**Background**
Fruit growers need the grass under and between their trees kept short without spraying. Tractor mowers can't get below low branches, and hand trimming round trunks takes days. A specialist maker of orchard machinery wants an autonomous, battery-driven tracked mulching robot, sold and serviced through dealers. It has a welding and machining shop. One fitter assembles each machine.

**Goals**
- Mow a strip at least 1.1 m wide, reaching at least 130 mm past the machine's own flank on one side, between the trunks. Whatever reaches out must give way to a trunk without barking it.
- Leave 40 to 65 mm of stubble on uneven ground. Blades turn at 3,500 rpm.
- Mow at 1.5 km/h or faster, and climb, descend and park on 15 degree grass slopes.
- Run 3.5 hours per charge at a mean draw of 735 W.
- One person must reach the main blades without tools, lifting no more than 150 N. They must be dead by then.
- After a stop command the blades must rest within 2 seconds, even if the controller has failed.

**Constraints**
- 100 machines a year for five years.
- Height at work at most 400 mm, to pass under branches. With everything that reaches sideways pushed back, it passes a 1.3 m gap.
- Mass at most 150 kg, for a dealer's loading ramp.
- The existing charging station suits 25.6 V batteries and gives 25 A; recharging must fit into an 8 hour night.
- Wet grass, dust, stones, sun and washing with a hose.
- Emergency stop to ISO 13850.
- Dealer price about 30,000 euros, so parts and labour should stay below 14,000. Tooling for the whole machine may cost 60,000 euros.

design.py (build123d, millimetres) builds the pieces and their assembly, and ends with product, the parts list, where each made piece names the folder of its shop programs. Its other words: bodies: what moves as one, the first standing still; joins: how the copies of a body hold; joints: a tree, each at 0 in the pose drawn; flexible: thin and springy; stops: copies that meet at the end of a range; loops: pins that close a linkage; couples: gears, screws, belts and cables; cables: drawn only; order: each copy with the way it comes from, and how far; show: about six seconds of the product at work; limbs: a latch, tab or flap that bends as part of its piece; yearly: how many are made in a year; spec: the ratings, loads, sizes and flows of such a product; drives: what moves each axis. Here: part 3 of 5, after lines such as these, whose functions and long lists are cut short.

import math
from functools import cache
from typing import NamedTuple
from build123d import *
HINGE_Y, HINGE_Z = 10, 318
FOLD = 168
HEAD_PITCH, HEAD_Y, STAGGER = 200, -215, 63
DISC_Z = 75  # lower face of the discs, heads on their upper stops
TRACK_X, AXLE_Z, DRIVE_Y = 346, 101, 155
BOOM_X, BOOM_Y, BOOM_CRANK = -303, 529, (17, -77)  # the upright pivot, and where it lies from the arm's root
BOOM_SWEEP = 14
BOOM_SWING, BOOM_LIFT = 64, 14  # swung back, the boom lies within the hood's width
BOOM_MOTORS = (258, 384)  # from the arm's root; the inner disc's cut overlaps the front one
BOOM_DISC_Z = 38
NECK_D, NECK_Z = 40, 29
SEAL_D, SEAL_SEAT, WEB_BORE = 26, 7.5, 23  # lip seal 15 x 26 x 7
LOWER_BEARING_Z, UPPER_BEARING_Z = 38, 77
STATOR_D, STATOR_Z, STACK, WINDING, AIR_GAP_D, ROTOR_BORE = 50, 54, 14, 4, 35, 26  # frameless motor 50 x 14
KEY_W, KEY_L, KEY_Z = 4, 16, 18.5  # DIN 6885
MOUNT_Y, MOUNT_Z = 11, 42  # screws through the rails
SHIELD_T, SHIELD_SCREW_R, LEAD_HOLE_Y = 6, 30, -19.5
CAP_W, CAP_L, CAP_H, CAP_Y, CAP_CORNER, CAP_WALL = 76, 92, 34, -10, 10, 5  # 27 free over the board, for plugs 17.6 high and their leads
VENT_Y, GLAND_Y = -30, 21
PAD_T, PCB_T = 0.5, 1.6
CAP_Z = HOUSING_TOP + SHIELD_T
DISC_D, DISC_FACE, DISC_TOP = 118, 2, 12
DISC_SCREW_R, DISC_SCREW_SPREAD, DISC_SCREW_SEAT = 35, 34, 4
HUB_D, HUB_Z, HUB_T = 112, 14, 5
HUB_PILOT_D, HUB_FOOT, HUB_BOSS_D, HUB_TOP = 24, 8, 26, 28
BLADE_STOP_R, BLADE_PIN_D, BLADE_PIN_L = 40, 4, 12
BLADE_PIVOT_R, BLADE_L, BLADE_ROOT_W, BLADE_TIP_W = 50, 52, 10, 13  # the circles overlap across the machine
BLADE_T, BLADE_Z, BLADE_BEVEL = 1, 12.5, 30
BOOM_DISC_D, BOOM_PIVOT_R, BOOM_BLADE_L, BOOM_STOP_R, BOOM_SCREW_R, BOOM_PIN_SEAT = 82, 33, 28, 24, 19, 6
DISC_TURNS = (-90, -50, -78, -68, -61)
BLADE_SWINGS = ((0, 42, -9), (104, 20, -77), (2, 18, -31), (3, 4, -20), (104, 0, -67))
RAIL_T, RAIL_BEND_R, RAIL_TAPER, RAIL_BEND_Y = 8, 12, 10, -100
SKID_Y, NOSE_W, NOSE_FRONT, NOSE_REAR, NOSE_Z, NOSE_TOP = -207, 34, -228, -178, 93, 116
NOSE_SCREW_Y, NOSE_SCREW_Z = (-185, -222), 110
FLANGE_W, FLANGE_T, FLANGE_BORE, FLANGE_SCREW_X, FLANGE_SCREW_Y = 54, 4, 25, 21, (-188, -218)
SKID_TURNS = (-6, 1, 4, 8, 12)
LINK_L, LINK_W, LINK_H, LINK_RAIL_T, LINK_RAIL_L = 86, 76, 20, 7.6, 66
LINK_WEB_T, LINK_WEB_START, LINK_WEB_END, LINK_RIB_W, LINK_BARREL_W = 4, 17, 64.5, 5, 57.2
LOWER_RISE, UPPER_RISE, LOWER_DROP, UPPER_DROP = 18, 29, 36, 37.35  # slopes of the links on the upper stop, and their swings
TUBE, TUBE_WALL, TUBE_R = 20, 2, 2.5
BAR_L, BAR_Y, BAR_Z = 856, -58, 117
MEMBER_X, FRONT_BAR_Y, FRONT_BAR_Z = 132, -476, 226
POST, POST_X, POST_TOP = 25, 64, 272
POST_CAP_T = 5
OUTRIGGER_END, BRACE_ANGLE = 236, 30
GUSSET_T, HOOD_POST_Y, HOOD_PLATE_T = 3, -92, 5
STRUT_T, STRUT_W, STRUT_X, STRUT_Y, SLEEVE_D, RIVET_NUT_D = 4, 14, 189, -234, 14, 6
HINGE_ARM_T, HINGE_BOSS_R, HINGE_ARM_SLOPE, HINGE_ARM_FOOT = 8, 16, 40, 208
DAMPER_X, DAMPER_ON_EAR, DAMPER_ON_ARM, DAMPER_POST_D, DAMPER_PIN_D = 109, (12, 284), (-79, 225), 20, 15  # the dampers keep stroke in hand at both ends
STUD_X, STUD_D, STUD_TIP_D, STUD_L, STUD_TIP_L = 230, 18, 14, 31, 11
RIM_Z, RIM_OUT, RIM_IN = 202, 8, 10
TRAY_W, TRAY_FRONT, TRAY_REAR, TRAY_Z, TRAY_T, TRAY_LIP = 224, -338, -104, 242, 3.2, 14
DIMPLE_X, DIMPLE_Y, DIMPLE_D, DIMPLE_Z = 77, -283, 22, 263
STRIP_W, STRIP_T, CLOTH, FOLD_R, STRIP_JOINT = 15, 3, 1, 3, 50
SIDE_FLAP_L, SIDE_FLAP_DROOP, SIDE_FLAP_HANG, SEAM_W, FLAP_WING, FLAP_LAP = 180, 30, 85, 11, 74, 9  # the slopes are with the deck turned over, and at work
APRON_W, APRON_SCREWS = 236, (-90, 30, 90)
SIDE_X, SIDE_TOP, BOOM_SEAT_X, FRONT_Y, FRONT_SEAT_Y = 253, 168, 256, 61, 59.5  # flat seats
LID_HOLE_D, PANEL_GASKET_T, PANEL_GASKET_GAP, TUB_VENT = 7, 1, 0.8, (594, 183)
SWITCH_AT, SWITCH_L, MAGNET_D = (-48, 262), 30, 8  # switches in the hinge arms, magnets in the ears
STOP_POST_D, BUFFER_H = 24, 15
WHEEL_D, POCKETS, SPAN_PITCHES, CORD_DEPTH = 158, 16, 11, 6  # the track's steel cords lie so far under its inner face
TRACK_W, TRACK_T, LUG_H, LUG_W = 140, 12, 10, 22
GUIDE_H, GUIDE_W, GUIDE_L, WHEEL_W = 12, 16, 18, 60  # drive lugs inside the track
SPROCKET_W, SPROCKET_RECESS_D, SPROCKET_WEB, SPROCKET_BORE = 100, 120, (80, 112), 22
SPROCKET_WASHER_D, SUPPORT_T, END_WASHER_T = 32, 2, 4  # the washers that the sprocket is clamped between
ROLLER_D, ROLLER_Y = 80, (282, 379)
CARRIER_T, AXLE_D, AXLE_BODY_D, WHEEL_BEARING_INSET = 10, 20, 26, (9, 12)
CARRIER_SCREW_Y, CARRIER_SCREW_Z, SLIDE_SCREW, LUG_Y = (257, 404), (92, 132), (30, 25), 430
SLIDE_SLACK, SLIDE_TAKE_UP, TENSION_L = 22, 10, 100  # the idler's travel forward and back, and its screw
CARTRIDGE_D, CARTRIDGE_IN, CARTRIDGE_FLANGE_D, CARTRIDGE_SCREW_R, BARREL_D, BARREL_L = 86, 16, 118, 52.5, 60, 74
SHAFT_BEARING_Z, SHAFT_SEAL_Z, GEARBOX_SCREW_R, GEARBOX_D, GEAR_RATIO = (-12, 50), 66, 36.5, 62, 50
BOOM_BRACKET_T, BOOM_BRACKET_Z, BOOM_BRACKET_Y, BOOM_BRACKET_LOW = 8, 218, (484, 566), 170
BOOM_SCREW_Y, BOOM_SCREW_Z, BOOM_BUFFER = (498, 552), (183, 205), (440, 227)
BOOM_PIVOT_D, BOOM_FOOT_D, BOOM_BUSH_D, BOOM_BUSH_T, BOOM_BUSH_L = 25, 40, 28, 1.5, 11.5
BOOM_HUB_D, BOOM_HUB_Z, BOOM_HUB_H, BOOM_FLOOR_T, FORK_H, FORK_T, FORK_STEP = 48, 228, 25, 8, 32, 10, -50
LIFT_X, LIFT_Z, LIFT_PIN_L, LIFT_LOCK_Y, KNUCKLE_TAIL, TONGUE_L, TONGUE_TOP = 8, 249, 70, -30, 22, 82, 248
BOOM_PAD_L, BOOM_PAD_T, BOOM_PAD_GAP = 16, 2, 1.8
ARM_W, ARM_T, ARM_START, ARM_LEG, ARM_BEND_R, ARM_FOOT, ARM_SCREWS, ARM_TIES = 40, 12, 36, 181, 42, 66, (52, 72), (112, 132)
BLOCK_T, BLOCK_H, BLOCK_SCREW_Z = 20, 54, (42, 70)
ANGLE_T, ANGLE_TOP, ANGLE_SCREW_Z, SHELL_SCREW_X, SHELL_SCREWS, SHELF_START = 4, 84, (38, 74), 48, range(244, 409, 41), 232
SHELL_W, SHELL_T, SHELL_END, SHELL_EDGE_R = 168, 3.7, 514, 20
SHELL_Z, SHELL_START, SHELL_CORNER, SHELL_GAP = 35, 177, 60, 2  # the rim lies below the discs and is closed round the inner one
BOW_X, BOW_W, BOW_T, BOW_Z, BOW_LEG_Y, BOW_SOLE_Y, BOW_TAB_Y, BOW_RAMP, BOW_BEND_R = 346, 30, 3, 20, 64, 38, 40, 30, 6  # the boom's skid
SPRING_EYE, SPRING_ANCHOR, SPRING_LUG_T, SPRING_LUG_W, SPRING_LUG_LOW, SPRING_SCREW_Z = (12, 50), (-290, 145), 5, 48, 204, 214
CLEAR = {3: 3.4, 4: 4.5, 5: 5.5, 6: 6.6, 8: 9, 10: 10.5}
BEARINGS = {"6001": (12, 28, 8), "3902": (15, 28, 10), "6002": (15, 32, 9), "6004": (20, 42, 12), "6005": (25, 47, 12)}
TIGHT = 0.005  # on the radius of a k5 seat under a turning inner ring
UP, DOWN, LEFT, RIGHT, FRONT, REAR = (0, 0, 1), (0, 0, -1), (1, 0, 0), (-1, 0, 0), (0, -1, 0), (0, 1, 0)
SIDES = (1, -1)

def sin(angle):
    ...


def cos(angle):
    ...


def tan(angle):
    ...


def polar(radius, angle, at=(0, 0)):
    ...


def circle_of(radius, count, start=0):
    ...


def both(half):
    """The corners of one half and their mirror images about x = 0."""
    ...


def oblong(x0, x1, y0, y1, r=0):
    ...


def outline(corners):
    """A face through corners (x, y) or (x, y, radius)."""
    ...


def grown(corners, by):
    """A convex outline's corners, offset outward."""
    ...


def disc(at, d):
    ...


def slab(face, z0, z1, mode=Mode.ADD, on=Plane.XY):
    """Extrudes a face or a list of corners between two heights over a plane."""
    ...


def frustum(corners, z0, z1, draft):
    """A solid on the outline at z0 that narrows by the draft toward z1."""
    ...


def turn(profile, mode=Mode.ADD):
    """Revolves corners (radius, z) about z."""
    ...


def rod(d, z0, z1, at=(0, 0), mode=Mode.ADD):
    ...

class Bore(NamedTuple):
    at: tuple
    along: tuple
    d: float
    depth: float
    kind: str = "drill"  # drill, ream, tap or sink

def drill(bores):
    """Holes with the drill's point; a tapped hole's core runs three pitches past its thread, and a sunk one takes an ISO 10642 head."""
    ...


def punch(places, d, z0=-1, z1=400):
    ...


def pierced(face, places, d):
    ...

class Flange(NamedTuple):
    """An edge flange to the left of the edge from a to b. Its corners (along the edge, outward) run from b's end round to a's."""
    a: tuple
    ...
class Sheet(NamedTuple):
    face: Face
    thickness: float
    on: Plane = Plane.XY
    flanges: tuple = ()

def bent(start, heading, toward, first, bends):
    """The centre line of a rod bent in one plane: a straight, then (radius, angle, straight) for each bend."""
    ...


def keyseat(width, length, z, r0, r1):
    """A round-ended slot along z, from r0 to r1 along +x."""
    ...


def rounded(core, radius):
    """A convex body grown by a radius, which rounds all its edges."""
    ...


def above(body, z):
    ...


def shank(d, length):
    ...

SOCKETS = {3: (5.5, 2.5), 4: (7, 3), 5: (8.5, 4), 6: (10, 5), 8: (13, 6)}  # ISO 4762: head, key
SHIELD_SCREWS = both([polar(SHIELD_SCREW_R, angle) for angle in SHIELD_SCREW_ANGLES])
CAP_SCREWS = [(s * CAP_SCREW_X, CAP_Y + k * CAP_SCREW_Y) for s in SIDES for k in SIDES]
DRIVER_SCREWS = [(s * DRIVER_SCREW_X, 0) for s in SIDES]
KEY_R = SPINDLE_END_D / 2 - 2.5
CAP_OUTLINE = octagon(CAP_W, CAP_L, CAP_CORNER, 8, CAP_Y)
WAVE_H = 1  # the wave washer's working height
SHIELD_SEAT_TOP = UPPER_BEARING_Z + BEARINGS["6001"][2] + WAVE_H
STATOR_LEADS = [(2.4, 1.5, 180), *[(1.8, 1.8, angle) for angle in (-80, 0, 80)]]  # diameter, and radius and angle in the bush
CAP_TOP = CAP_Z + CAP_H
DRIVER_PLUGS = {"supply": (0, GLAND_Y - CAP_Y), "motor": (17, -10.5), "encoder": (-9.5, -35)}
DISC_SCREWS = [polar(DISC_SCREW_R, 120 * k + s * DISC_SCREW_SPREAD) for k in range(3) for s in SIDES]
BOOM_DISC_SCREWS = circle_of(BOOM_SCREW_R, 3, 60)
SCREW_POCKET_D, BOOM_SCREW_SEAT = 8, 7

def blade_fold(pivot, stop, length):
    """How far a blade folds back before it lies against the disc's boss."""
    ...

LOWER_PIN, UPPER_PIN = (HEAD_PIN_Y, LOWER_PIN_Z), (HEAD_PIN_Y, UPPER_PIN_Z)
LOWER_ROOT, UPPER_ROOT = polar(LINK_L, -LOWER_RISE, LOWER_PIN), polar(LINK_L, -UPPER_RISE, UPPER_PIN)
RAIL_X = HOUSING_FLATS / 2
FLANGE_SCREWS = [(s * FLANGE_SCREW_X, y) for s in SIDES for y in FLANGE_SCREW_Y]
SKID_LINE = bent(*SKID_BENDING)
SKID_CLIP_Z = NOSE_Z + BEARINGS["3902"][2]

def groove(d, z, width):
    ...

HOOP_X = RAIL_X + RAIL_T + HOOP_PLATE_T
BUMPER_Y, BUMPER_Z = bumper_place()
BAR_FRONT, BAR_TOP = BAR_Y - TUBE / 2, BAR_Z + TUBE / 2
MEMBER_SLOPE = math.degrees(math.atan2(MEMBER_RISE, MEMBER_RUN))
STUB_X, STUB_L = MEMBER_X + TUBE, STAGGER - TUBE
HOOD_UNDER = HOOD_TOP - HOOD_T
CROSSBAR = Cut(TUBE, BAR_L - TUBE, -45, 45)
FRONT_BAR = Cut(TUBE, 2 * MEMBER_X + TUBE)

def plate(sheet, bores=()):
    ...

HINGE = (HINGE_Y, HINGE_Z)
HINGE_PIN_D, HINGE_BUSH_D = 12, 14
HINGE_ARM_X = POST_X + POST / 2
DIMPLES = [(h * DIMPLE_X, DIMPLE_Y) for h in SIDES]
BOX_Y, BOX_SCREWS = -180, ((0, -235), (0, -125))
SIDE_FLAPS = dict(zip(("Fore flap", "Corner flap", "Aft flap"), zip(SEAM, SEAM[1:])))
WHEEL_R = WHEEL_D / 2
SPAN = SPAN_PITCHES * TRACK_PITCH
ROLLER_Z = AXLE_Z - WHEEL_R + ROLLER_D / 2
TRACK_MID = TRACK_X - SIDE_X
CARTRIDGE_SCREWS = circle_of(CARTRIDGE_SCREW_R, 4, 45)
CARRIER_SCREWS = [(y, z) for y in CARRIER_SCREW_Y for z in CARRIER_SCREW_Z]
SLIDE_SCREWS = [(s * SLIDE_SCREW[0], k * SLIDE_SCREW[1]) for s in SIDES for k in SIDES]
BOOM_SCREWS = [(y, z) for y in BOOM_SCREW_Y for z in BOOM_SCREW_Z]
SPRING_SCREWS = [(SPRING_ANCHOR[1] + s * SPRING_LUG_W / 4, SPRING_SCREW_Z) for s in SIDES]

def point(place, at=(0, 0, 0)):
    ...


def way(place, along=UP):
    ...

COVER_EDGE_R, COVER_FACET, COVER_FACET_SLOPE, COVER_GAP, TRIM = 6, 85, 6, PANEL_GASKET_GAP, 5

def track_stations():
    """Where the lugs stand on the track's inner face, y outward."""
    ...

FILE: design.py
def make_track():
    loop = lambda r: outline(oblong(-r, SPAN + r, -r, r, r))
    lug = outline(both([(LUG_W / 2, TRACK_T - 2), (LUG_W / 2 - 2, TRACK_T + LUG_H)]))
    guide = outline(both([(GUIDE_W / 2 - 3.5, -GUIDE_H), (GUIDE_W / 2, 1)]))
    with BuildPart() as track:
        slab(loop(WHEEL_R + TRACK_T).cut(loop(WHEEL_R)), -TRACK_W / 2, TRACK_W / 2)
        slab(Compound([p * lug for p in track_stations()]), -TRACK_W / 2, TRACK_W / 2)
        for z in (SPROCKET_W / 2 - GUIDE_L, -SPROCKET_W / 2):
            slab(Compound([p * guide for p in track_stations()]), z, z + GUIDE_L)
    return track.part


POCKET = [(WHEEL_R + 10, -12.7), (WHEEL_R + 10, 12.7), (WHEEL_R - GUIDE_H - 1, 6.5, 4.5), (WHEEL_R - GUIDE_H - 1, -6.5, 4.5)]
SPROCKET_FACES = (TRACK_MID - SPROCKET_W / 2, TRACK_MID + SPROCKET_W / 2)
POCKET_DEPTH, SPROCKET_KEY, INPUT_KEY = (SPROCKET_W - WHEEL_W) / 2, (6, 25), (5, 25)


def sprocket_profile():
    (z0, z1), (w0, w1), recess, bore = SPROCKET_FACES, SPROCKET_WEB, SPROCKET_RECESS_D / 2, SPROCKET_BORE / 2
    return [(bore + 0.5, w0), (recess - 4, w0), (recess, w0 - 4), (recess, z0), (WHEEL_R - 1, z0), (WHEEL_R, z0 + 1), (WHEEL_R, z1 - 1), (WHEEL_R - 1, z1), (recess, z1), (recess, w1 + 4), (recess - 4, w1),
            (bore, w1), (bore, w0 + 0.5)]


def make_sprocket():
    with BuildPart() as sprocket:
        turn(sprocket_profile())
        pockets = Compound([Rot(0, 0, 360 * k / POCKETS) * outline(POCKET) for k in range(POCKETS)])
        for z in (SPROCKET_FACES[0], SPROCKET_FACES[1] - POCKET_DEPTH):
            slab(pockets, z, z + POCKET_DEPTH, Mode.SUBTRACT)
        slab(oblong(0, SPROCKET_BORE / 2 + 2.8, -SPROCKET_KEY[0] / 2, SPROCKET_KEY[0] / 2), *SPROCKET_WEB, Mode.SUBTRACT)
    return sprocket.part


def sprocket_washer_sheet():
    return Sheet(pierced(disc((0, 0), SPROCKET_WASHER_D), [(0, 0)], CLEAR[8]), END_WASHER_T)


def make_sprocket_washer():
    return plate(sprocket_washer_sheet())


WHEEL_FACES = (TRACK_MID - WHEEL_W / 2, TRACK_MID + WHEEL_W / 2)
WHEEL_CLIP_Z = WHEEL_FACES[1] - WHEEL_BEARING_INSET[1]
WHEEL_BEARING_Z = (WHEEL_FACES[0] + WHEEL_BEARING_INSET[0], WHEEL_CLIP_Z - BEARINGS["6004"][2])
WHEEL_SPACER_L = WHEEL_BEARING_Z[1] - WHEEL_BEARING_Z[0] - BEARINGS["6004"][2]


def wheel_profile(d):
    (z0, z1), r, seat, web = WHEEL_FACES, d / 2 - 0.05, BEARINGS["6004"][1] / 2 - 0.01, 17
    inner, outer = WHEEL_BEARING_Z[0] + BEARINGS["6004"][2], WHEEL_BEARING_Z[1]
    return [(seat + 1, z0), (r - 4, z0), (r, z0 + 6), (r, z1 - 6), (r - 4, z1), (seat + 1, z1), (seat, z1 - 1), (seat, outer), (web, outer), (web, inner), (seat, inner), (seat, z0 + 1)]


IDLER_WINDOWS, IDLER_WINDOW_D = circle_of(47, 6), 40  # a socket reaches the slide's nuts through them


def make_idler():
    with BuildPart() as idler:
        turn(wheel_profile(WHEEL_D))
        punch(IDLER_WINDOWS, IDLER_WINDOW_D)
    return idler.part


def make_roller():
    with BuildPart() as roller:
        turn(wheel_profile(ROLLER_D))
    return roller.part


def make_wheel_cap():
    r = BEARINGS["6004"][1] / 2
    with BuildPart() as cap:
        turn([(0, 0), (r, 0), (r, -6.5), (r - 0.4, -7), (r - 1.6, -7), (r - 1.6, -1.6), (0, -1.6)])
    return cap.part


def wheel_axle_profile():
    """A stub axle that is welded into a plate and carries two 6004 bearings under a circlip; the wheel's lip seal runs on its body."""
    r, body, shoulder, end = AXLE_D / 2, AXLE_BODY_D / 2, WHEEL_BEARING_Z[0], WHEEL_CLIP_Z + 4
    return [(0, 1), (r - 1.2, 1), (r - 0.2, 2), (r - 0.2, CARRIER_T), (body, CARRIER_T), (body, shoulder - 1.2), (body - 0.6, shoulder), (r, shoulder), (r, end - 0.5), (r - 0.5, end), (0, end)]


AXLE_GROOVE = (19, WHEEL_CLIP_Z, 1.3)  # DIN 471


def make_wheel_axle():
    with BuildPart() as axle:
        turn(wheel_axle_profile())
        groove(*AXLE_GROOVE)
    return axle.part


def roller_plate_sheet():
    front, rear, low, high = CARRIER_SCREW_Y[0] - 14, LUG_Y + 12, ROLLER_Z - 22, CARRIER_SCREW_Z[1] + 14
    face = outline([(front, ROLLER_Z, 15), (ROLLER_Y[0] - 14, low, 15), (ROLLER_Y[1] + 14, low, 15), (rear, AXLE_Z - 20, 15), (rear, high, 15), (front, high, 15)])
    face = pierced(pierced(face, CARRIER_SCREWS, CLEAR[8]), [(y, ROLLER_Z) for y in ROLLER_Y], AXLE_D)
    return Sheet(face.cut(outline(oblong(ROLLER_Y[0], ROLLER_Y[1], CARRIER_SCREW_Z[0], CARRIER_SCREW_Z[1] - 6, 12))).face(), CARRIER_T, Plane.YZ)


def make_roller_plate():
    return plate(roller_plate_sheet())


def idler_slide_sheet():
    r, h = CLEAR[8] / 2, SLIDE_SCREW[1] + 14
    slots = [outline(oblong(u - SLIDE_TAKE_UP - r, u + SLIDE_SLACK + r, v - r, v + r, r)) for u, v in SLIDE_SCREWS]
    face = outline(oblong(-SLIDE_SCREW[0] - SLIDE_TAKE_UP - 12, SLIDE_SCREW[0] + SLIDE_SLACK + 12, -h, h, 8))
    return Sheet(face.cut(*slots, disc((0, 0), AXLE_D)).face(), CARRIER_T)


def make_idler_slide():
    return plate(idler_slide_sheet())


LUG_RISE = 16  # of the tension screw over the roller plate
LUG_BORES = [Bore((0, LUG_RISE, CARRIER_T), DOWN, 8, CARRIER_T + 3, "tap")]


def tension_lug_sheet():
    return Sheet(outline([(-14, 0), (14, 0), (12, LUG_RISE + 12, 10), (-12, LUG_RISE + 12, 10)]), CARRIER_T)


def make_tension_lug():
    return plate(tension_lug_sheet(), LUG_BORES)


GEARBOX_SCREWS = circle_of(GEARBOX_SCREW_R, 4)
CARTRIDGE_BORES = ([Bore((*p, -CARTRIDGE_IN), UP, 5, 12, "tap") for p in GEARBOX_SCREWS] + [Bore((*p, 0), UP, CLEAR[6], CARRIER_T + 1) for p in CARTRIDGE_SCREWS])
FACE_SEAL_R, FACE_SEAL_W, FACE_SEAL_H = 46.5, 2.6, 1.5  # groove for an O-ring 91 x 2


def axle_housing_profile():
    spigot, flange, barrel, seat, seal, end = CARTRIDGE_D / 2 - 0.025, CARTRIDGE_FLANGE_D / 2, BARREL_D / 2, BEARINGS["6005"][1] / 2, 20, SHAFT_BEARING_Z[1] + BEARINGS["6005"][2]
    return [(seat + 0.5, -CARTRIDGE_IN), (spigot - 1, -CARTRIDGE_IN), (spigot, 2 - CARTRIDGE_IN), (spigot, 0), (flange, 0), (flange, CARRIER_T - 1), (flange - 1, CARRIER_T), (barrel + 8, CARRIER_T),
            (barrel, CARRIER_T + 16), (barrel, BARREL_L - 1), (barrel - 1, BARREL_L), (seal + 0.5, BARREL_L), (seal, BARREL_L - 1), (seal, SHAFT_SEAL_Z), (seal - 2, SHAFT_SEAL_Z), (seal - 2, end + 0.2),
            (seat, end + 0.2), (seat, 0.5 - CARTRIDGE_IN)]


def make_axle_housing():
    with BuildPart() as housing:
        turn(axle_housing_profile())
        turn(oblong(FACE_SEAL_R - FACE_SEAL_W / 2, FACE_SEAL_R + FACE_SEAL_W / 2, 0, FACE_SEAL_H), Mode.SUBTRACT)
        drill(CARTRIDGE_BORES)
    return housing.part


def make_cartridge_ring():
    with BuildPart() as ring:
        Torus(FACE_SEAL_R, 1)
    return ring.part


INPUT_D, INPUT_L, SHAFT_BODY_D = 16, 32, 30
SHAFT_SHOULDER, SHAFT_END, INPUT_END = SPROCKET_WEB[0] - SUPPORT_T, SPROCKET_WEB[1] - 0.5, SHAFT_BEARING_Z[0] - 2 - INPUT_L
SHAFT_BORE = Bore((0, 0, SHAFT_END), DOWN, 8, 20, "tap")
SHAFT_KEYS = ((*SPROCKET_KEY, sum(SPROCKET_WEB) / 2, SPROCKET_BORE / 2 - 3.5), (*INPUT_KEY, INPUT_END + INPUT_L / 2, INPUT_D / 2 - 3))


def drive_shaft_profile(stock=0):
    """Stock is left on the rounds that are ground after hardening."""
    stub, seat, hub_r, (inner, outer) = INPUT_D / 2 - 0.01 + stock, BEARINGS["6005"][0] / 2 + TIGHT + stock, SPROCKET_BORE / 2 - 0.015 + stock, SHAFT_BEARING_Z
    collar, body = inner + BEARINGS["6005"][2], SHAFT_BODY_D / 2
    return [(0, INPUT_END), (INPUT_D / 2 - 0.5, INPUT_END), (stub, INPUT_END + 0.5), (stub, inner - 2), (seat - stock - 0.5, inner - 2), (seat, inner - 1 + 2 * stock), (seat, collar), (body, collar), (body, outer), (seat, outer),
            (seat, SHAFT_SHOULDER - 1), (seat - stock - 0.3, SHAFT_SHOULDER), (hub_r, SHAFT_SHOULDER), (hub_r, SHAFT_END - 0.5), (SPROCKET_BORE / 2 - 0.5, SHAFT_END), (0, SHAFT_END)]


def make_drive_shaft():
    with BuildPart() as shaft:
        turn(drive_shaft_profile())
        add([keyseat(*key, SPROCKET_BORE) for key in SHAFT_KEYS], mode=Mode.SUBTRACT)
        drill([SHAFT_BORE])
    return shaft.part


GEARBOX_END, MOTOR_END, BRAKE_END, ENCODER_END = -96, -174, -203, -219


def make_gearbox_case():
    r, face = GEARBOX_D / 2, -CARTRIDGE_IN
    with BuildPart() as case:
        turn([(20, SHAFT_BEARING_Z[0]), (23.48, SHAFT_BEARING_Z[0]), (23.48, face), (42, face), (42, face - 8), (r, face - 8), (r, GEARBOX_END), (4.05, GEARBOX_END), (4.05, -60), (20, -60)])
        punch(GEARBOX_SCREWS, CLEAR[5], face - 8, face)
    return case.part


def make_gearbox_output():
    with BuildPart() as output:
        turn([(0, -59.9), (19.95, -59.9), (19.95, INPUT_END + INPUT_L), (INPUT_D / 2, INPUT_END + INPUT_L), (INPUT_D / 2, INPUT_END - 2), (0, INPUT_END - 2)])
        slab(oblong(0, INPUT_D / 2 + 2.3, -INPUT_KEY[0] / 2, INPUT_KEY[0] / 2), INPUT_END, 0, Mode.SUBTRACT)
    return output.part


def make_track_motor_stator():
    r = GEARBOX_D / 2
    with BuildPart() as stator:
        turn([(4.05, GEARBOX_END), (r, GEARBOX_END), (r, MOTOR_END + 1), (r - 1, MOTOR_END), (4.05, MOTOR_END), (4.05, MOTOR_END + 10), (17, MOTOR_END + 10), (17, GEARBOX_END - 10), (4.05, GEARBOX_END - 10)])
    return stator.part


def make_track_motor_rotor():
    with BuildPart() as rotor:
        rod(8, ENCODER_END + 3, -60.5)
        rod(33, MOTOR_END + 10.1, GEARBOX_END - 10.1)
    return rotor.part


def make_track_encoder():
    with BuildPart() as encoder:
        rod(42, ENCODER_END, BRAKE_END)
        punch([(0, 0)], 9, ENCODER_END + 2)
    return encoder.part


# ---------------------------------------------------------------- boom: x outward from the arm's root, y forward
def boom_frame(swing):
    return Pos(BOOM_X, BOOM_Y) * Rot(0, 0, 180 - BOOM_SWEEP - swing) * Pos(-BOOM_CRANK[0], -BOOM_CRANK[1])


BOOM = boom_frame(0)
BOOM_PLATE_TOP = BOOM_BRACKET_Z + BOOM_BRACKET_T
BOOM_LEG_X = -BOOM_SEAT_X - BOOM_BRACKET_T
BOOM_HUB_TOP, BOOM_FLOOR, FORK_TOP = (BOOM_HUB_Z + height for height in (BOOM_HUB_H, BOOM_FLOOR_T, FORK_H))
HUB_INNER, HUB_OUTER, FORK_GAP = BOOM_CRANK[0] - BOOM_HUB_D / 2, BOOM_CRANK[0] + BOOM_HUB_D / 2, ARM_W + 2.6

BOOM_CLIP_Z = BOOM_HUB_TOP + BOOM_BUSH_T + 0.3
BOOM_PIVOT_TOP, BOOM_GROOVE = BOOM_CLIP_Z + 4, (23.9, BOOM_CLIP_Z, 1.3)  # DIN 471
BOOM_PIVOT_BORE = Bore((0, 0, BOOM_PIVOT_TOP), DOWN, 6, 12, "tap")
BOOM_STOP = point(boom_frame(BOOM_SWING), (HUB_OUTER + SOCKETS[8][0] / 2, BOOM_CRANK[1] + 28, 0))[:2]
BOOM_BRACKET_BORES = [Bore((*BOOM_STOP, BOOM_PLATE_TOP), DOWN, 8, BOOM_BRACKET_T + 3, "tap")]
BOOM_LEG_BORES = [Bore((BOOM_LEG_X, *p), LEFT, CLEAR[8], BOOM_BRACKET_T + 1, "sink") for p in BOOM_SCREWS]


def boom_bracket_sheet():
    """A short nose 16 over the track's lugs, slanted so that what they carry is pushed off outward."""
    (front, rear), tip = BOOM_BRACKET_Y, BOOM_STOP[0] - 12
    face = outline([(BOOM_LEG_X, front), (BOOM_LEG_X, rear), (tip, rear - 2, 10), (tip, BOOM_Y + 12, 20), (BOOM_X - 20, BOOM_Y - 32, 20)])
    return Sheet(pierced(face, [(BOOM_X, BOOM_Y)], BOOM_FOOT_D), BOOM_BRACKET_T, Plane.XY.offset(BOOM_BRACKET_Z))


def make_boom_bracket():
    return plate(boom_bracket_sheet(), BOOM_BRACKET_BORES)


def boom_bracket_leg_sheet():
    (front, rear), low = BOOM_BRACKET_Y, BOOM_BRACKET_LOW
    return Sheet(outline([(front, low, 6), (rear, low, 6), (rear, BOOM_PLATE_TOP), (front, BOOM_PLATE_TOP)]), BOOM_BRACKET_T, Plane.YZ.offset(BOOM_LEG_X))


def make_boom_bracket_leg():
    return plate(boom_bracket_leg_sheet(), BOOM_LEG_BORES)


SPRING_LUG_BORES = [Bore((*SPRING_ANCHOR, BOOM_FLOOR), DOWN, 6, SPRING_LUG_T + 2, "tap"), *[Bore((-BOOM_SEAT_X, *p), RIGHT, CLEAR[8], SPRING_LUG_T + 1) for p in SPRING_SCREWS]]


def spring_lug_sheet():
    t, w, (x, y) = SPRING_LUG_T, SPRING_LUG_W, SPRING_ANCHOR
    top, reach = BOOM_FLOOR - 2 * t, -BOOM_SEAT_X - 2 * t - x + 12
    face = outline([(y - w / 2, SPRING_LUG_LOW, 6), (y + w / 2, SPRING_LUG_LOW, 6), (y + w / 2, top), (y - w / 2, top)])
    shelf = Flange((y - w / 2, top), (y + w / 2, top), -90, t, [(w, 6, 4), (w / 2 + 8, reach, 8), (w / 2 - 8, reach, 8), (0, 6, 4)])
    return Sheet(face, t, Plane.YZ.offset(-BOOM_SEAT_X - t), (shelf,))


def make_spring_lug():
    return plate(spring_lug_sheet(), SPRING_LUG_BORES)


def boom_pivot_profile():
    r, foot, shoulder = BOOM_PIVOT_D / 2 - 0.02, BOOM_FOOT_D / 2 - 0.2, BOOM_HUB_Z - BOOM_BUSH_T
    return [(0, BOOM_BRACKET_Z), (foot - 2, BOOM_BRACKET_Z), (foot, BOOM_BRACKET_Z + 2), (foot, shoulder), (r, shoulder), (r, BOOM_PIVOT_TOP - 0.5), (r - 0.5, BOOM_PIVOT_TOP), (0, BOOM_PIVOT_TOP)]


def make_boom_pivot():
    with BuildPart() as pivot:
        turn(boom_pivot_profile())
        groove(*BOOM_GROOVE)
        drill([BOOM_PIVOT_BORE])
    return pivot.part


FORK_Y, HUB_END = FORK_GAP / 2 + FORK_T, BOOM_CRANK[1] - BOOM_HUB_D / 2
FORK_OUTLINE = [(HUB_OUTER, HUB_END, BOOM_HUB_D / 2), (HUB_OUTER, FORK_Y, 4), (HUB_INNER, FORK_Y, 4), (HUB_INNER, HUB_END, BOOM_HUB_D / 2)]
SPRING_EYE_BORE = Bore((*SPRING_EYE, BOOM_FLOOR), DOWN, 6, BOOM_FLOOR_T + 2, "tap")
LIFT_BORE = Bore((LIFT_X, FORK_Y, LIFT_Z), FRONT, HINGE_PIN_D, LIFT_PIN_L + 1, "ream")
LIFT_LOCK_BORE = Bore((LIFT_X, LIFT_LOCK_Y, FORK_TOP), DOWN, 4, 7, "tap")  # for the set screw that keeps the pin in


def boom_foot_corners():
    """The hub's foot, with the spring's ear and a face for the buffer."""
    face = [(*point(BOOM.inverse(), (-BOOM_SEAT_X - BUFFER_H, BOOM_BUFFER[0] + s * 16, 0))[:2], 4) for s in (-1, 1)]
    ear = [(SPRING_EYE[0] + s * 8, SPRING_EYE[1] + 11, 8) for s in SIDES]
    return [FORK_OUTLINE[0], (HUB_OUTER, FORK_Y + 2, 8), *ear, *face, (HUB_INNER, BOOM_CRANK[1] + 10, 20), FORK_OUTLINE[3]]


def make_boom_hub():
    """The barrel round the upright pivot, and ahead of it the fork of the lift hinge."""
    with BuildPart() as part:
        slab(boom_foot_corners(), BOOM_HUB_Z, BOOM_FLOOR)
        slab(FORK_OUTLINE, BOOM_FLOOR, FORK_TOP)
        slab(oblong(HUB_INNER - 1, HUB_OUTER + 1, HUB_END - 1, FORK_STEP), BOOM_HUB_TOP, FORK_TOP, Mode.SUBTRACT)
        slab(oblong(HUB_INNER - 1, HUB_OUTER + 1, -FORK_GAP / 2, FORK_GAP / 2), BOOM_FLOOR, FORK_TOP, Mode.SUBTRACT)
        punch([BOOM_CRANK], BOOM_BUSH_D)
        drill([SPRING_EYE_BORE, LIFT_BORE, LIFT_LOCK_BORE])
    return part.part


TONGUE_Z = BOOM_FLOOR + BOOM_PAD_GAP
KNUCKLE_BORES = [Bore((x, 0, TONGUE_TOP), DOWN, CLEAR[8], TONGUE_TOP - TONGUE_Z + 1) for x in ARM_SCREWS]


def knuckle_corners():
    """From the side. The tongue lies on a rubber pad; the tail's slope meets the fork's floor when the boom is lifted."""
    over, under, tail = LIFT_Z - BOOM_FLOOR, LIFT_Z - TONGUE_Z, LIFT_X - KNUCKLE_TAIL
    heel = LIFT_X - (over - under * cos(BOOM_LIFT)) / sin(BOOM_LIFT)
    return [(heel, TONGUE_Z), (TONGUE_L, TONGUE_Z, 3), (TONGUE_L, TONGUE_TOP, 1), (ARM_START - 8, TONGUE_TOP, 9), (LIFT_X + 8, FORK_TOP, 8), (tail, FORK_TOP, 8),
            (tail, TONGUE_Z + (heel - tail) * tan(BOOM_LIFT), 1)]


def make_boom_knuckle():
    with BuildPart() as knuckle:
        slab(knuckle_corners(), -ARM_W / 2, ARM_W / 2, on=Plane.XZ)
        slab(disc((LIFT_X, LIFT_Z), HINGE_BUSH_D), -ARM_W, ARM_W, Mode.SUBTRACT, Plane.XZ)
        drill(KNUCKLE_BORES)
    return knuckle.part


def boom_pad_sheet():
    return Sheet(outline(oblong(HUB_OUTER - BOOM_PAD_L, HUB_OUTER, -ARM_W / 2, ARM_W / 2, 2)), BOOM_PAD_T)


def make_boom_pad():
    return plate(boom_pad_sheet())


ARM_Z = TONGUE_TOP + ARM_T / 2
ARM_BENDING = ((ARM_START, 0, ARM_Z), (1, 0, 0), DOWN, ARM_LEG - ARM_START - ARM_BEND_R, [(ARM_BEND_R, 90, ARM_Z - ARM_BEND_R - ARM_FOOT)])
ARM_FACE = ARM_LEG + ARM_T / 2
BLOCK_SCREWS = [(0, BOOM_DISC_Z + z) for z in BLOCK_SCREW_Z]
ANGLE_SCREWS = [(ARM_FACE + BLOCK_T / 2, BOOM_DISC_Z + z) for z in ANGLE_SCREW_Z]
ARM_BORES = [Bore((x, 0, TONGUE_TOP), UP, 8, ARM_T + 3, "tap") for x in ARM_SCREWS] + [Bore((ARM_FACE, *p), (-1, 0, 0), CLEAR[8], ARM_T + 1) for p in BLOCK_SCREWS]


def make_boom_arm():
    with BuildPart() as arm:
        sweep(Plane.YZ.offset(ARM_START).location * outline(oblong(-ARM_W / 2, ARM_W / 2, TONGUE_TOP, TONGUE_TOP + ARM_T)), bent(*ARM_BENDING))
        drill(ARM_BORES)
    return arm.part


BLOCK_LOW = ARM_FOOT + 1
BLOCK_BORES = ([Bore((ARM_FACE, *p), (1, 0, 0), 8, BLOCK_T + 3, "tap") for p in BLOCK_SCREWS]
               + [Bore((x, s * RAIL_X, z), (0, -s, 0), 6, 14, "tap") for s in SIDES for x, z in ANGLE_SCREWS])


def make_boom_block():
    with BuildPart() as block:
        slab(oblong(ARM_FACE, ARM_FACE + BLOCK_T, -RAIL_X, RAIL_X), BLOCK_LOW, BLOCK_LOW + BLOCK_H)
        drill(BLOCK_BORES)
    return block.part


SHELL_UNDER = BOOM_DISC_Z + ANGLE_TOP
SHELL_PLACES = [(x, s * SHELL_SCREW_X) for s in SIDES for x in SHELL_SCREWS]
BOW_SCREWS = [(BOW_X + k * 8, s * SHELL_SCREW_X) for s in SIDES for k in SIDES]


def boom_angle_sheet(side):
    """The angle ahead of (side 1) or behind the motors: a web from the block, and a shelf for the shell."""
    t, shelf, end = ANGLE_T, SHELF_START, BOOM_MOTORS[1] + 36
    low, high, top = BLOCK_LOW, BLOCK_LOW + BLOCK_H, SHELL_UNDER - 2 * t
    face = outline([(ARM_FACE, low, 3), (shelf, low, 20), (shelf + 20, low + 4, 20), (end, low + 4, 5), (end, top), (shelf, top), (shelf, top - 3, 2), (shelf - 5, top - 3, 2), (shelf - 5, high, 3), (ARM_FACE, high, 3)])
    face = pierced(pierced(face, ANGLE_SCREWS, CLEAR[6]), [(x + k * MOUNT_Y, BOOM_DISC_Z + MOUNT_Z) for x in BOOM_MOTORS for k in SIDES], CLEAR[5] + 0.5)
    wide = SHELL_SCREW_X + 8 - RAIL_X - 2 * t
    return Sheet(face, t, Plane.XZ.offset(-RAIL_X - t if side > 0 else RAIL_X), (Flange((shelf, top), (end, top), -side * 90, t, [(end - shelf, wide, 10), (0, wide, 4)]),))


def boom_angle_bores(side):
    return ([Bore((x, side * SHELL_SCREW_X, SHELL_UNDER), DOWN, 4, ANGLE_T + 2, "tap") for x in SHELL_SCREWS]
            + [Bore((x, y, SHELL_UNDER), DOWN, CLEAR[4], ANGLE_T + 1, "sink") for x, y in BOW_SCREWS if side * y > 0])


def make_front_boom_angle():
    return plate(boom_angle_sheet(1), boom_angle_bores(1))


def make_rear_boom_angle():
    return plate(boom_angle_sheet(-1), boom_angle_bores(-1))


BOW_TOP = SHELL_UNDER - ANGLE_T
BOW_BORES = [Bore((*p, BOW_TOP), DOWN, 4, BOW_T + 1.5, "tap") for p in BOW_SCREWS]


def bow_bending():
    """The skid hangs from both shelves, and passes under the discs with a ramp at each end."""
    top, sole, run = BOW_TOP - BOW_T / 2, BOW_Z + BOW_T / 2, BOW_LEG_Y - BOW_SOLE_Y
    angles = (90, 90 - BOW_RAMP, BOW_RAMP)
    leads = [0, *[BOW_BEND_R * tan(angle / 2) for angle in angles], 0]
    tab, leg, ramp, flat = (length - a - b for length, a, b in zip((BOW_LEG_Y - BOW_TAB_Y, top - sole - run * tan(BOW_RAMP), run / cos(BOW_RAMP), BOW_SOLE_Y), leads, leads[1:]))
    bends = [(BOW_BEND_R, angle, round(straight, 2)) for angle, straight in zip(angles + angles[::-1], (leg, ramp, 2 * flat, ramp, leg, tab))]
    return ((BOW_X, BOW_TAB_Y, top), (0, 1, 0), DOWN, tab, bends)


def make_boom_skid():
    with BuildPart() as skid:
        sweep(Plane.XZ.offset(-BOW_TAB_Y).location * outline(oblong(BOW_X - BOW_W / 2, BOW_X + BOW_W / 2, BOW_TOP - BOW_T, BOW_TOP)), bent(*bow_bending()))
        drill(BOW_BORES)
    return skid.part


SHELL_TOP, SHELL_NOTCH_Z = SHELL_UNDER + SHELL_T, ARM_FOOT - 2
BOOM_UNITS = [Pos(x, 0, BOOM_DISC_Z) * Rot(0, 0, turned) for x, turned in zip(BOOM_MOTORS, (-90, 90))]
SHELL_WINDOWS = [[(*point(place, (x, y, 0))[:2], r) for x, y, r in grown(CAP_OUTLINE, SHELL_GAP)] for place in BOOM_UNITS]
SHELL_NOTCH = oblong(SHELL_START - 30, BOOM_MOTORS[0], -CAP_W / 2 - SHELL_GAP, CAP_W / 2 + SHELL_GAP, 10)


@cache
def boom_shell_skin(inset, trim=0):
    r, inner, outer = SHELL_W / 2 - SHELL_EDGE_R, SHELL_START + SHELL_EDGE_R, SHELL_END - SHELL_EDGE_R
    foot = [(inner, -r, SHELL_CORNER - SHELL_EDGE_R), (outer, -r, r - 1), (outer, r, r - 1), (inner, r, SHELL_CORNER - SHELL_EDGE_R)]
    return above(rounded(frustum(foot, SHELL_Z - TRIM, SHELL_TOP - SHELL_EDGE_R, 7), SHELL_EDGE_R - inset), SHELL_Z - trim)


def make_boom_shell():
    """It closes round both blade circles; the motors' lids fill its windows, and the arm's block its notch."""
    with BuildPart() as shell:
        add(boom_shell_skin(0))
        add(boom_shell_skin(SHELL_T), mode=Mode.SUBTRACT)
        slab(SHELL_NOTCH, SHELL_NOTCH_Z, SHELL_TOP + 1, Mode.SUBTRACT)
        for window in SHELL_WINDOWS:
            slab(window, SHELL_UNDER - 4, SHELL_TOP + 1, Mode.SUBTRACT)
        punch(SHELL_PLACES, 5)
    return shell.part


READER_D, READER_H = 44, 6


def make_angle_reader():
    with BuildPart() as reader:
        shank(6, 9)
        turn([(0, 0), (READER_D / 2, 0), (READER_D / 2, READER_H, 1), (0, READER_H)])
    return reader.part


# ---------------------------------------------------------------- where the pieces go, and in which order
DECK = Pos(0, *HINGE) * Rot(-FOLD, 0, 0) * Pos(0, -HINGE_Y, -HINGE_Z)
HERE, OVER = Location(), Rot(0, 180, 0)
CABLE_BEND = 3.4  # in cable diameters
HEADS = [(k * HEAD_PITCH, HEAD_Y - STAGGER * (k % 2), DISC_Z) for k in range(-2, 3)]
PLACES, BODIES, ORDER = {}, {"chassis": []}, []
JOINS, JOINTS, STOPS, LOOPS, COUPLES, DRIVES, CABLES, LIMBS = ([] for _ in range(8))


def facing(at, along, x_dir=None):
    return Plane(at, x_dir=x_dir, z_dir=along).location


def level(places, z, along=UP):
    return [facing((*p, z), along, LEFT) for p in places]


def lifted(places, by):
    return [p * Pos(0, 0, by) for p in places]


class Kit:
    """Pieces that are put together in one frame, riding on one body unless another is named."""

    def __init__(self, name, body, frame=HERE):
        self.name, self.body, self.frame, self.steps = name, body, frame, []

    def copy(self, piece, place, body=None):
        PLACES.setdefault(piece, []).append(self.frame * place)
        name = f"{piece}-{len(PLACES[piece])}"
        BODIES.setdefault(body or self.body, []).append(name)
        return name

    def step(self, names, side, travel, place=HERE):
        self.steps.append({"put": names, "from": way(self.frame * place, side), "travel": travel} if self.steps else {"put": names})

    def put(self, piece, places=HERE, side=UP, travel=40, body=None, join=None):
        """Copies come in from their own side; join is (the copy that they are joined to, how)."""
        several, batches = isinstance(places, list), {}
        for place in places if several else [places]:
            batches.setdefault(tuple(way(place, side)), []).append(self.copy(piece, place, body))
        for direction, names in batches.items():
            self.step(names, direction, travel)
        names = sorted(sum(batches.values(), []), key=lambda name: int(name.rpartition("-")[2]))
        JOINS.extend([name, *join] for name in names if join)
        return names if several else names[0]

    def tie(self, piece, places, to):
        names = [self.copy(piece, place) for place in places]
        self.steps.append({"put": names, "in_place": "tied"})
        JOINS.extend([name, to, "tie"] for name in names)

    def bearing(self, size, place, side, inner, outer, travel=50):
        rings = [self.copy(f"Inner ring {size}", place, inner), self.copy(f"Outer ring {size}", place, outer)]
        self.step(rings, side, travel, place)
        return rings

    def fit(self, kit, side, travel, **more):
        ORDER.append({"group": kit.name, "steps": kit.steps})
        self.step([f"@{kit.name}"], side, travel, self.frame.inverse() * kit.frame)
        self.steps[-1].update(more)

    def hinge(self, moves, at=(0, 0, 0), axis=UP, on=None, **more):
        JOINTS.append({"name": moves, "type": "hinge", "on": on or self.body, "moves": moves, "at": point(self.frame, at), "axis": way(self.frame, axis), **more})

    def strut(self, piece, name, fixed, moving, axis, on, travel):
        """A gas spring or damper: its tube turns on the chassis, and its rod on another body. Points and axis are the product's."""
        ends, back = ((fixed, moving, "tube"), (moving, fixed, "rod")), self.frame.inverse()
        places = [back * facing(a, axis, Vector(b) - Vector(a)) for a, b, _ in ends]
        self.step([self.copy(f"{piece} {half}", place, f"{name} {half}") for place, (*_, half) in zip(places, ends)], UP, travel, places[0])
        self.hinge(f"{name} tube", point(places[0]), way(places[0]), "chassis")
        self.hinge(f"{name} rod", point(places[1]), way(places[0], LEFT), f"{name} tube", type="slide")
        LOOPS.append({"between": [f"{name} rod", on], "at": list(moving), "axis": list(axis)})

    def route(self, d, *corners):
        """A cable's stations along straights, with a bend at each corner."""
        p = [Vector(c) for c in corners]
        runs = [(b - a).normalized() for a, b in zip(p, p[1:])]
        stations = [(p[0], runs[0])]
        for corner, before, after in zip(p[1:], runs, runs[1:]):
            lead = CABLE_BEND * d * tan(before.get_angle(after) / 2)
            stations += [(corner - before * lead, before), (corner + after * lead, after)]
        return [[self.body, point(self.frame, tuple(at)), way(self.frame, tuple(along))] for at, along in (*stations, (p[-1], runs[-1]))]

    def cable(self, d, *corners, then=None, finish="black rubber"):
        """then: (kit, corners) where the cable goes on beyond a joint; between the two it hangs free."""
        CABLES.append({"d": d, "finish": finish, "through": self.route(d, *corners) + (then[0].route(d, *then[1:]) if then else [])})

    def arch(self, d, a, b, z, **more):
        self.cable(d, a, (*a[:2], z), (*b[:2], z), b, **more)


def stop(joint, at, *between):
    STOPS.append({"joint": joint, "at": at, "between": list(between)})


def mowing_unit(name, body, frame, turned, swings, small=False):
    """One motor with its disc and blades."""
    motor, shaft, spun, rotor = Kit(f"{name} motor", body, frame), Kit(f"{name} spindle", f"{name} disc", frame), f"{name} disc", Rot(0, 0, turned)
    spindle = shaft.put("Spindle", rotor)
    magnets = shaft.put("Motor rotor", Pos(0, 0, STATOR_Z - 2), join=(spindle, "glue"))
    lower = shaft.bearing("6002", Pos(0, 0, LOWER_BEARING_Z), DOWN, spun, body)
    upper = shaft.bearing("6001", Pos(0, 0, UPPER_BEARING_Z), UP, spun, body)
    JOINS.extend([ring, spindle, "press"] for ring in (lower[0], upper[0]))

    housing = motor.put("Motor housing")
    JOINS.append([lower[1], housing, "glue"])  # it slides into its H7 seat with retaining compound, so no force passes its balls
    motor.put("Spindle seal", Pos(0, 0, NECK_Z + SEAL_SEAT - 7), DOWN, 15, join=(housing, "press"))
    stator = motor.put("Motor stator", Pos(0, 0, STATOR_Z), join=(housing, "glue"))
    motor.fit(shaft, UP, 85)
    motor.put("Wave washer", Pos(0, 0, SHIELD_SEAT_TOP - WAVE_H), travel=10)
    shield = motor.put("End shield", travel=20)  # bedded in flange sealant, whose film is left off
    motor.put("Lead bush", Pos(0, LEAD_HOLE_Y, CAP_Z), travel=20, join=(shield, "press"))
    motor.put("Countersunk screw M4x16, thread lock", level(SHIELD_SCREWS, CAP_Z), travel=25)
    motor.put("Thermal pad", Pos(0, CAP_Y, CAP_Z), travel=10)
    motor.put("Driver board", Pos(0, CAP_Y, CAP_Z + PAD_T), travel=10)
    motor.put("Cap screw M3x6, thread lock", level([(x, CAP_Y + y) for x, y in DRIVER_SCREWS], CAP_Z + PAD_T + PCB_T), travel=15)
    motor.put("Lid O-ring", travel=15)
    motor.put("Motor lid", travel=20)
    motor.put("Cap screw M4x40, thread lock", level(CAP_SCREWS, CAP_TOP), travel=50)
    motor.put("Vent", Pos(0, VENT_Y, CAP_TOP), travel=15)
    motor.put("Cable gland M12", Pos(0, GLAND_Y, CAP_TOP), travel=15)
    motor.put("Key 4x4x16", rotor * Pos(KEY_R, 0, KEY_Z), LEFT, 60, spun)
    motor.put("Wrap guard", side=DOWN, join=(housing, "press"))

    prefix, pivot, boss, length = ("Boom ", BOOM_PIVOT_R, BOOM_STOP_R, BOOM_BLADE_L) if small else ("", BLADE_PIVOT_R, BLADE_STOP_R, BLADE_L)
    pins = [rotor * Rot(0, 0, 120 * k) * Pos(pivot, 0) for k in range(3)]
    hub_copy = motor.put("Boom disc hub" if small else "Disc hub", rotor, DOWN, 30, spun)
    holder = Kit(f"{name} blade set", spun, frame) if small else motor  # a boom disc comes off with its pins and blades
    seat = holder.put("Boom disc", rotor) if small else hub_copy
    come, pin_z = (UP, DISC_TOP - BOOM_PIN_SEAT) if small else (DOWN, HUB_Z + HUB_T - BLADE_PIN_L)
    holder.put("Blade pin", lifted(pins, pin_z), come, 20, spun, (seat, "press"))
    blades = [holder.copy(f"{prefix}blade".capitalize(), pin * Pos(0, 0, BLADE_Z) * Rot(0, 0, swing), f"{name} blade {k + 1}") for k, (pin, swing) in enumerate(zip(pins, swings))]
    holder.step(blades, come, 15)
    disc_copy = seat if small else motor.put("Blade disc", rotor, DOWN, 20, spun)
    if small:
        motor.fit(holder, DOWN, 20)
        motor.put("Cap screw M4x12, thread lock", [rotor * p for p in level(BOOM_DISC_SCREWS, BOOM_SCREW_SEAT, DOWN)], travel=25, body=spun)
    else:
        motor.put("Disc cover", rotor, DOWN, 15, spun)
        motor.put("Cap screw M4x16, thread lock", [rotor * p for p in level(DISC_SCREWS, DISC_SCREW_SEAT, DOWN)], travel=25, body=spun)
    motor.put("Large washer M5", facing((0, 0, HUB_FOOT), DOWN), travel=15, body=spun)
    motor.put("Hexagon screw M5x12, thread lock", rotor * facing((0, 0, HUB_FOOT - 1), DOWN), travel=25, body=spun)

    motor.hinge(spun)
    DRIVES.append({"joint": spun, "by": [stator, magnets], "rated": 0.42, "peak": 0.9, "speed": 21000, "brake": False})
    reach = blade_fold(pivot, boss, length)
    for k, (pin, swing, copy) in enumerate(zip(pins, swings, blades)):
        ends = [round(s * reach - swing, 1) for s in (-1, 1)]
        motor.hinge(f"{name} blade {k + 1}", point(pin, (0, 0, BLADE_Z)), on=spun, range=ends, holds_by="load")
        for end in ends:
            stop(f"{name} blade {k + 1}", end, copy, disc_copy)
    # The sensor cable and the three phase leads pass the bush with their contacts crimped on, and these are then pushed into the plug.
    plug = point(Pos(0, CAP_Y, CAP_Z + PAD_T + PCB_T), DRIVER_PLUGS["motor"])
    for d, r, angle in STATOR_LEADS:
        motor.arch(d, (*polar(r, angle, (0, LEAD_HOLE_Y)), STATOR_Z + STACK + WINDING), (*polar(r, angle, plug), plug[2]), CAP_TOP - CAP_WALL - 4 - r * cos(angle), finish="white plastic")
    return motor


def mowing_head(number):
    """A motor between two rails, with its skid and its four-bar linkage."""
    name, frame = f"head {number}", DECK * Pos(HEADS[number - 1])
    head, outer = Kit(name, name, frame), {1: -1, len(HEADS): 1}.get(number)
    motor = mowing_unit(name, name, frame, DISC_TURNS[number - 1], BLADE_SWINGS[number - 1])
    head.fit(motor, UP, 0)
    for side, piece in zip(SIDES, ("Left rail", "Right rail")):
        head.put(piece, side=(side, 0, 0), travel=90)
        seat = RAIL_X + RAIL_T
        if side == outer:
            guard = Kit(f"{name} hoop", name, frame)
            plate_copy = guard.put("Hoop plate", Pos(seat if side > 0 else -HOOP_X))
            guard.put("Closed hoop" if side > 0 else "Open hoop", side=(side, 0, 0), travel=10, join=(plate_copy, "weld"))
            head.fit(guard, (side, 0, 0), 80)
            seat = HOOP_X
        head.put("Hexagon screw M5x20, thread lock" if side == outer else "Hexagon screw M5x16, thread lock", [facing((side * seat, k * MOUNT_Y, MOUNT_Z), (side, 0, 0)) for k in SIDES], travel=25)
    head.put("Nose block", travel=30)
    head.put("Hexagon screw M4x16, thread lock", [facing((s * (NOSE_W / 2 + RAIL_T), y, NOSE_SCREW_Z), (s, 0, 0)) for s in SIDES for y in NOSE_SCREW_Y], travel=25)

    skid, swivel = Kit(f"{name} skid", f"{name} skid", frame * Pos(0, SKID_Y) * Rot(0, 0, SKID_TURNS[number - 1])), f"{name} skid"
    tube_copy = skid.put("Skid tube")
    skid.put("Skid stem", travel=20, join=(tube_copy, "weld"))
    skid.put("Skid plug", facing(SKID_LINE @ 1, SKID_LINE % 1), travel=15, join=(tube_copy, "weld"))
    head.bearing("3902", Pos(0, SKID_Y, NOSE_Z), DOWN, swivel, name, 25)
    head.put("Skid flange", side=DOWN, travel=15)
    head.put("Hexagon screw M4x12, thread lock", level(FLANGE_SCREWS, NOSE_Z - FLANGE_T, DOWN), travel=20)
    head.fit(skid, DOWN, 30)
    head.put("Circlip 15", Pos(0, SKID_Y, SKID_CLIP_Z), travel=20, body=swivel)
    head.hinge(swivel, (0, SKID_Y, NOSE_Z), holds_by="load")

    linkage = Kit(f"{name} linkage", "deck", frame)
    linkage.put("Link bracket")
    bumper = linkage.put("Link bumper", Pos(0, BUMPER_Y, BUMPER_Z), FRONT, 20, join=(f"Link bracket-{number}", "glue"))
    links = {}
    for which, root, rise, flip, side in (("lower", LOWER_ROOT, LOWER_RISE, HERE, DOWN), ("upper", UPPER_ROOT, UPPER_RISE, OVER, DOWN)):
        link = Kit(f"{name} {which} link", f"{name} {which} link", frame * Pos(0, *root) * Rot(-rise, 0, 0) * flip)
        links[which] = link.put("Link")
        bushes = [facing((s * (LINK_W / 2 - LINK_RAIL_T), 0, 0), (-s, 0, 0)) for s in SIDES] + [facing((s * LINK_BARREL_W / 2, -LINK_L, 0), (s, 0, 0)) for s in SIDES]
        link.put("Link bush", bushes, travel=12, join=(links[which], "press"))
        linkage.fit(link, side, 45)
        link_pin(linkage, root)
    head.fit(linkage, REAR, 80)
    for pin in (LOWER_PIN, UPPER_PIN):
        link_pin(head, pin)
    head.hinge(f"{name} lower link", (0, *LOWER_ROOT), LEFT, "deck", range=[0, LOWER_DROP], holds_by="load")
    head.hinge(name, (0, *LOWER_PIN), LEFT, f"{name} lower link")
    head.hinge(f"{name} upper link", (0, *UPPER_ROOT), LEFT, "deck")
    LOOPS.append({"between": [f"{name} upper link", name], "at": point(frame, (0, *UPPER_PIN)), "axis": way(frame, LEFT)})
    stop(f"{name} lower link", 0, links["lower"], bumper)
    stop(f"{name} lower link", LOWER_DROP, links["upper"], bumper)
    return head


PIN_GRIP = LINK_W + 1


def link_pin(kit, at):
    kit.put("Link pin", facing((LINK_W / 2, *at), LEFT), travel=90)
    kit.put("E-clip 6", facing((LINK_W / 2 - PIN_GRIP, *at), RIGHT, UP), RIGHT, 15)


def deck_frame():
    frame, outrigger_y = Kit("deck frame", "deck", DECK), BAR_Y - STAGGER
    bar = frame.put("Crossbar", facing((CROSSBAR.length / 2, BAR_Y, BAR_Z), RIGHT, FRONT))
    slope = (0, -cos(MEMBER_SLOPE), sin(MEMBER_SLOPE)), (0, sin(MEMBER_SLOPE), cos(MEMBER_SLOPE))
    members = frame.put("Lengthwise member", [facing((s * MEMBER_X, BAR_FRONT, BAR_Z), *slope) for s in SIDES], join=(bar, "weld"))
    front = frame.put("Front bar", facing((-FRONT_BAR.length / 2, FRONT_BAR_Y, FRONT_BAR_Z), LEFT, UP), LEFT)
    frame.put("Stop stud", [facing((s * STUD_X, BAR_Y + TUBE / 2, BAR_Z), REAR) for s in SIDES], join=(bar, "weld"))
    frame.put("Crush sleeve", level([(2 * k * HEAD_PITCH, BAR_Y) for k in (-1, 0, 1)], BAR_TOP - TUBE), DOWN, 25, join=(bar, "weld"))
    hinges = []
    for s, member in zip(SIDES, members):
        out = (s, 0, 0)
        stacked = lambda z, t: Pos(0, 0, z) if s > 0 else Pos(0, 0, z + t) * OVER
        post = frame.put("Hinge post", Pos(s * POST_X, BAR_FRONT - POST / 2, BAR_TOP - TUBE), FRONT, join=(bar, "weld"))
        arm = frame.put("Hinge arm", Pos(HINGE_ARM_X if s > 0 else -HINGE_ARM_X - HINGE_ARM_T), out, 20, join=(post, "weld"))
        frame.put("Post cap", Pos(s * POST_X, BAR_FRONT - POST / 2, POST_TOP - POST_CAP_T), travel=10, join=(post, "weld"))
        frame.put("Damper post", facing((s * (HINGE_ARM_X + HINGE_ARM_T), *DAMPER_ON_ARM), out), travel=10, join=(arm, "weld"))
        stub = frame.put("Outrigger stub", facing((s * STUB_X, BAR_FRONT, BAR_Z), FRONT, out), LEFT, join=(bar, "weld"))
        outrigger = frame.put("Outrigger", facing((s * (MEMBER_X + TUBE / 2), outrigger_y, BAR_Z), out, REAR), join=(stub, "weld"))
        start = (s * (OUTRIGGER_END + TUBE / 2 * (1 / cos(BRACE_ANGLE) - tan(BRACE_ANGLE))), outrigger_y - TUBE / 2, BAR_Z)
        brace = frame.put("Brace", facing(start, (s * sin(BRACE_ANGLE), cos(BRACE_ANGLE), 0), (s * cos(BRACE_ANGLE), -sin(BRACE_ANGLE), 0)), LEFT, join=(outrigger, "weld"))
        gusset = frame.put("Gusset", stacked(BAR_TOP, GUSSET_T), (0, 0, s), 20, join=(bar, "weld"))
        upright = frame.put("Hood post", Pos(s * HEAD_PITCH, HOOD_POST_Y, BAR_TOP + GUSSET_T), travel=20, join=(gusset, "weld"))
        strut = frame.put("Hood strut", Pos(0, STRUT_Y) * Rot(0, 0, 90 - 90 * s), LEFT, 20, join=(member, "weld"))
        top = frame.put("Hood plate", stacked(HOOD_UNDER - HOOD_PLATE_T, HOOD_PLATE_T), (0, 0, s), 20, join=(upright, "weld"))
        frame.put("Crush sleeve", Pos(s * HEAD_PITCH, outrigger_y, BAR_TOP - TUBE), DOWN, 25, join=(outrigger, "weld"))
        JOINS.extend([*pair, "weld"] for pair in ((front, member), (stub, member), (brace, bar), (gusset, brace), (gusset, stub), (top, strut)))
        hinges.append(arm)
    for s, arm in zip(SIDES, hinges):  # after welding, and reaming both arms in line
        face = s * (HINGE_ARM_X + HINGE_ARM_T)
        frame.put("Hinge bush", facing((face, *HINGE), (s, 0, 0)), travel=15, join=(arm, "press"))
        frame.put("Deck switch", facing((face, *SWITCH_AT), (-s, 0, 0)), travel=15)
        frame.put("Thin nut M8", facing((s * HINGE_ARM_X, *SWITCH_AT), (-s, 0, 0)), travel=30)
    frame.put("Rivet nut M4", [facing((x, BAR_Y + TUBE / 2, BAR_Z), REAR) for x in APRON_SCREWS], travel=15, join=(bar, "crimp"))
    return frame, hinges


def panel_mount(kit, piece, places, wall, size, nut="Panel nut"):
    """A unit through a formed wall, on a rubber gasket."""
    kit.put(f"Panel gasket {size}", lifted(places, (PANEL_GASKET_GAP - PANEL_GASKET_T) / 2), travel=10)
    kit.put(piece, lifted(places, PANEL_GASKET_GAP), travel=45)
    kit.put(f"{nut} {size}", [p * Pos(0, 0, -wall) * OVER for p in places], travel=35)


def side_skirt(side, hand):
    skirt = Kit(f"{hand.lower()} skirt", "deck", DECK)
    cloth = skirt.put(f"{hand} skirt", Pos(0, 0, RIM_Z - CLOTH))
    for piece, ends in SIDE_FLAPS.items():
        a, b = (Vector(side * x, y, RIM_Z - 2 * CLOTH) for x, y in ends)
        place, root = facing((a + b) / 2, UP, (a - b) * side), CLOTH + FLAP_LAP * (piece == "Corner flap")
        LIMBS.append({"name": f"{hand} {piece}".lower(), "of": skirt.put(piece, place, DOWN, 110, join=(cloth, "sew")), "box": [[-SIDE_FLAP_L, root, -CLOTH], [SIDE_FLAP_L, SIDE_FLAP_L, SIDE_FLAP_L]],
                      "at": point(DECK * place, (0, root, CLOTH / 2 + max(root - 2 * CLOTH, 0) * tan(SIDE_FLAP_DROOP))), "axis": way(DECK * place, RIGHT), "range": [0, SIDE_FLAP_DROOP + SIDE_FLAP_HANG]})
    return skirt

def wired_tray():
    tray = Kit("tray", "deck", DECK)
    tray.put("Deck tray")
    tray.put("Distributor", Pos(0, BOX_Y, TRAY_Z + TRAY_T))
    tray.put("Button screw M4x10, nylon patch lock", level(BOX_SCREWS, TRAY_Z, DOWN), travel=20)
    tray.put("Tray standoff", level(DIMPLES, DIMPLE_Z), travel=20)
    tray.put("Lock nut M5", level(DIMPLES, DIMPLE_Z - TRAY_T, DOWN), travel=25)
    return tray
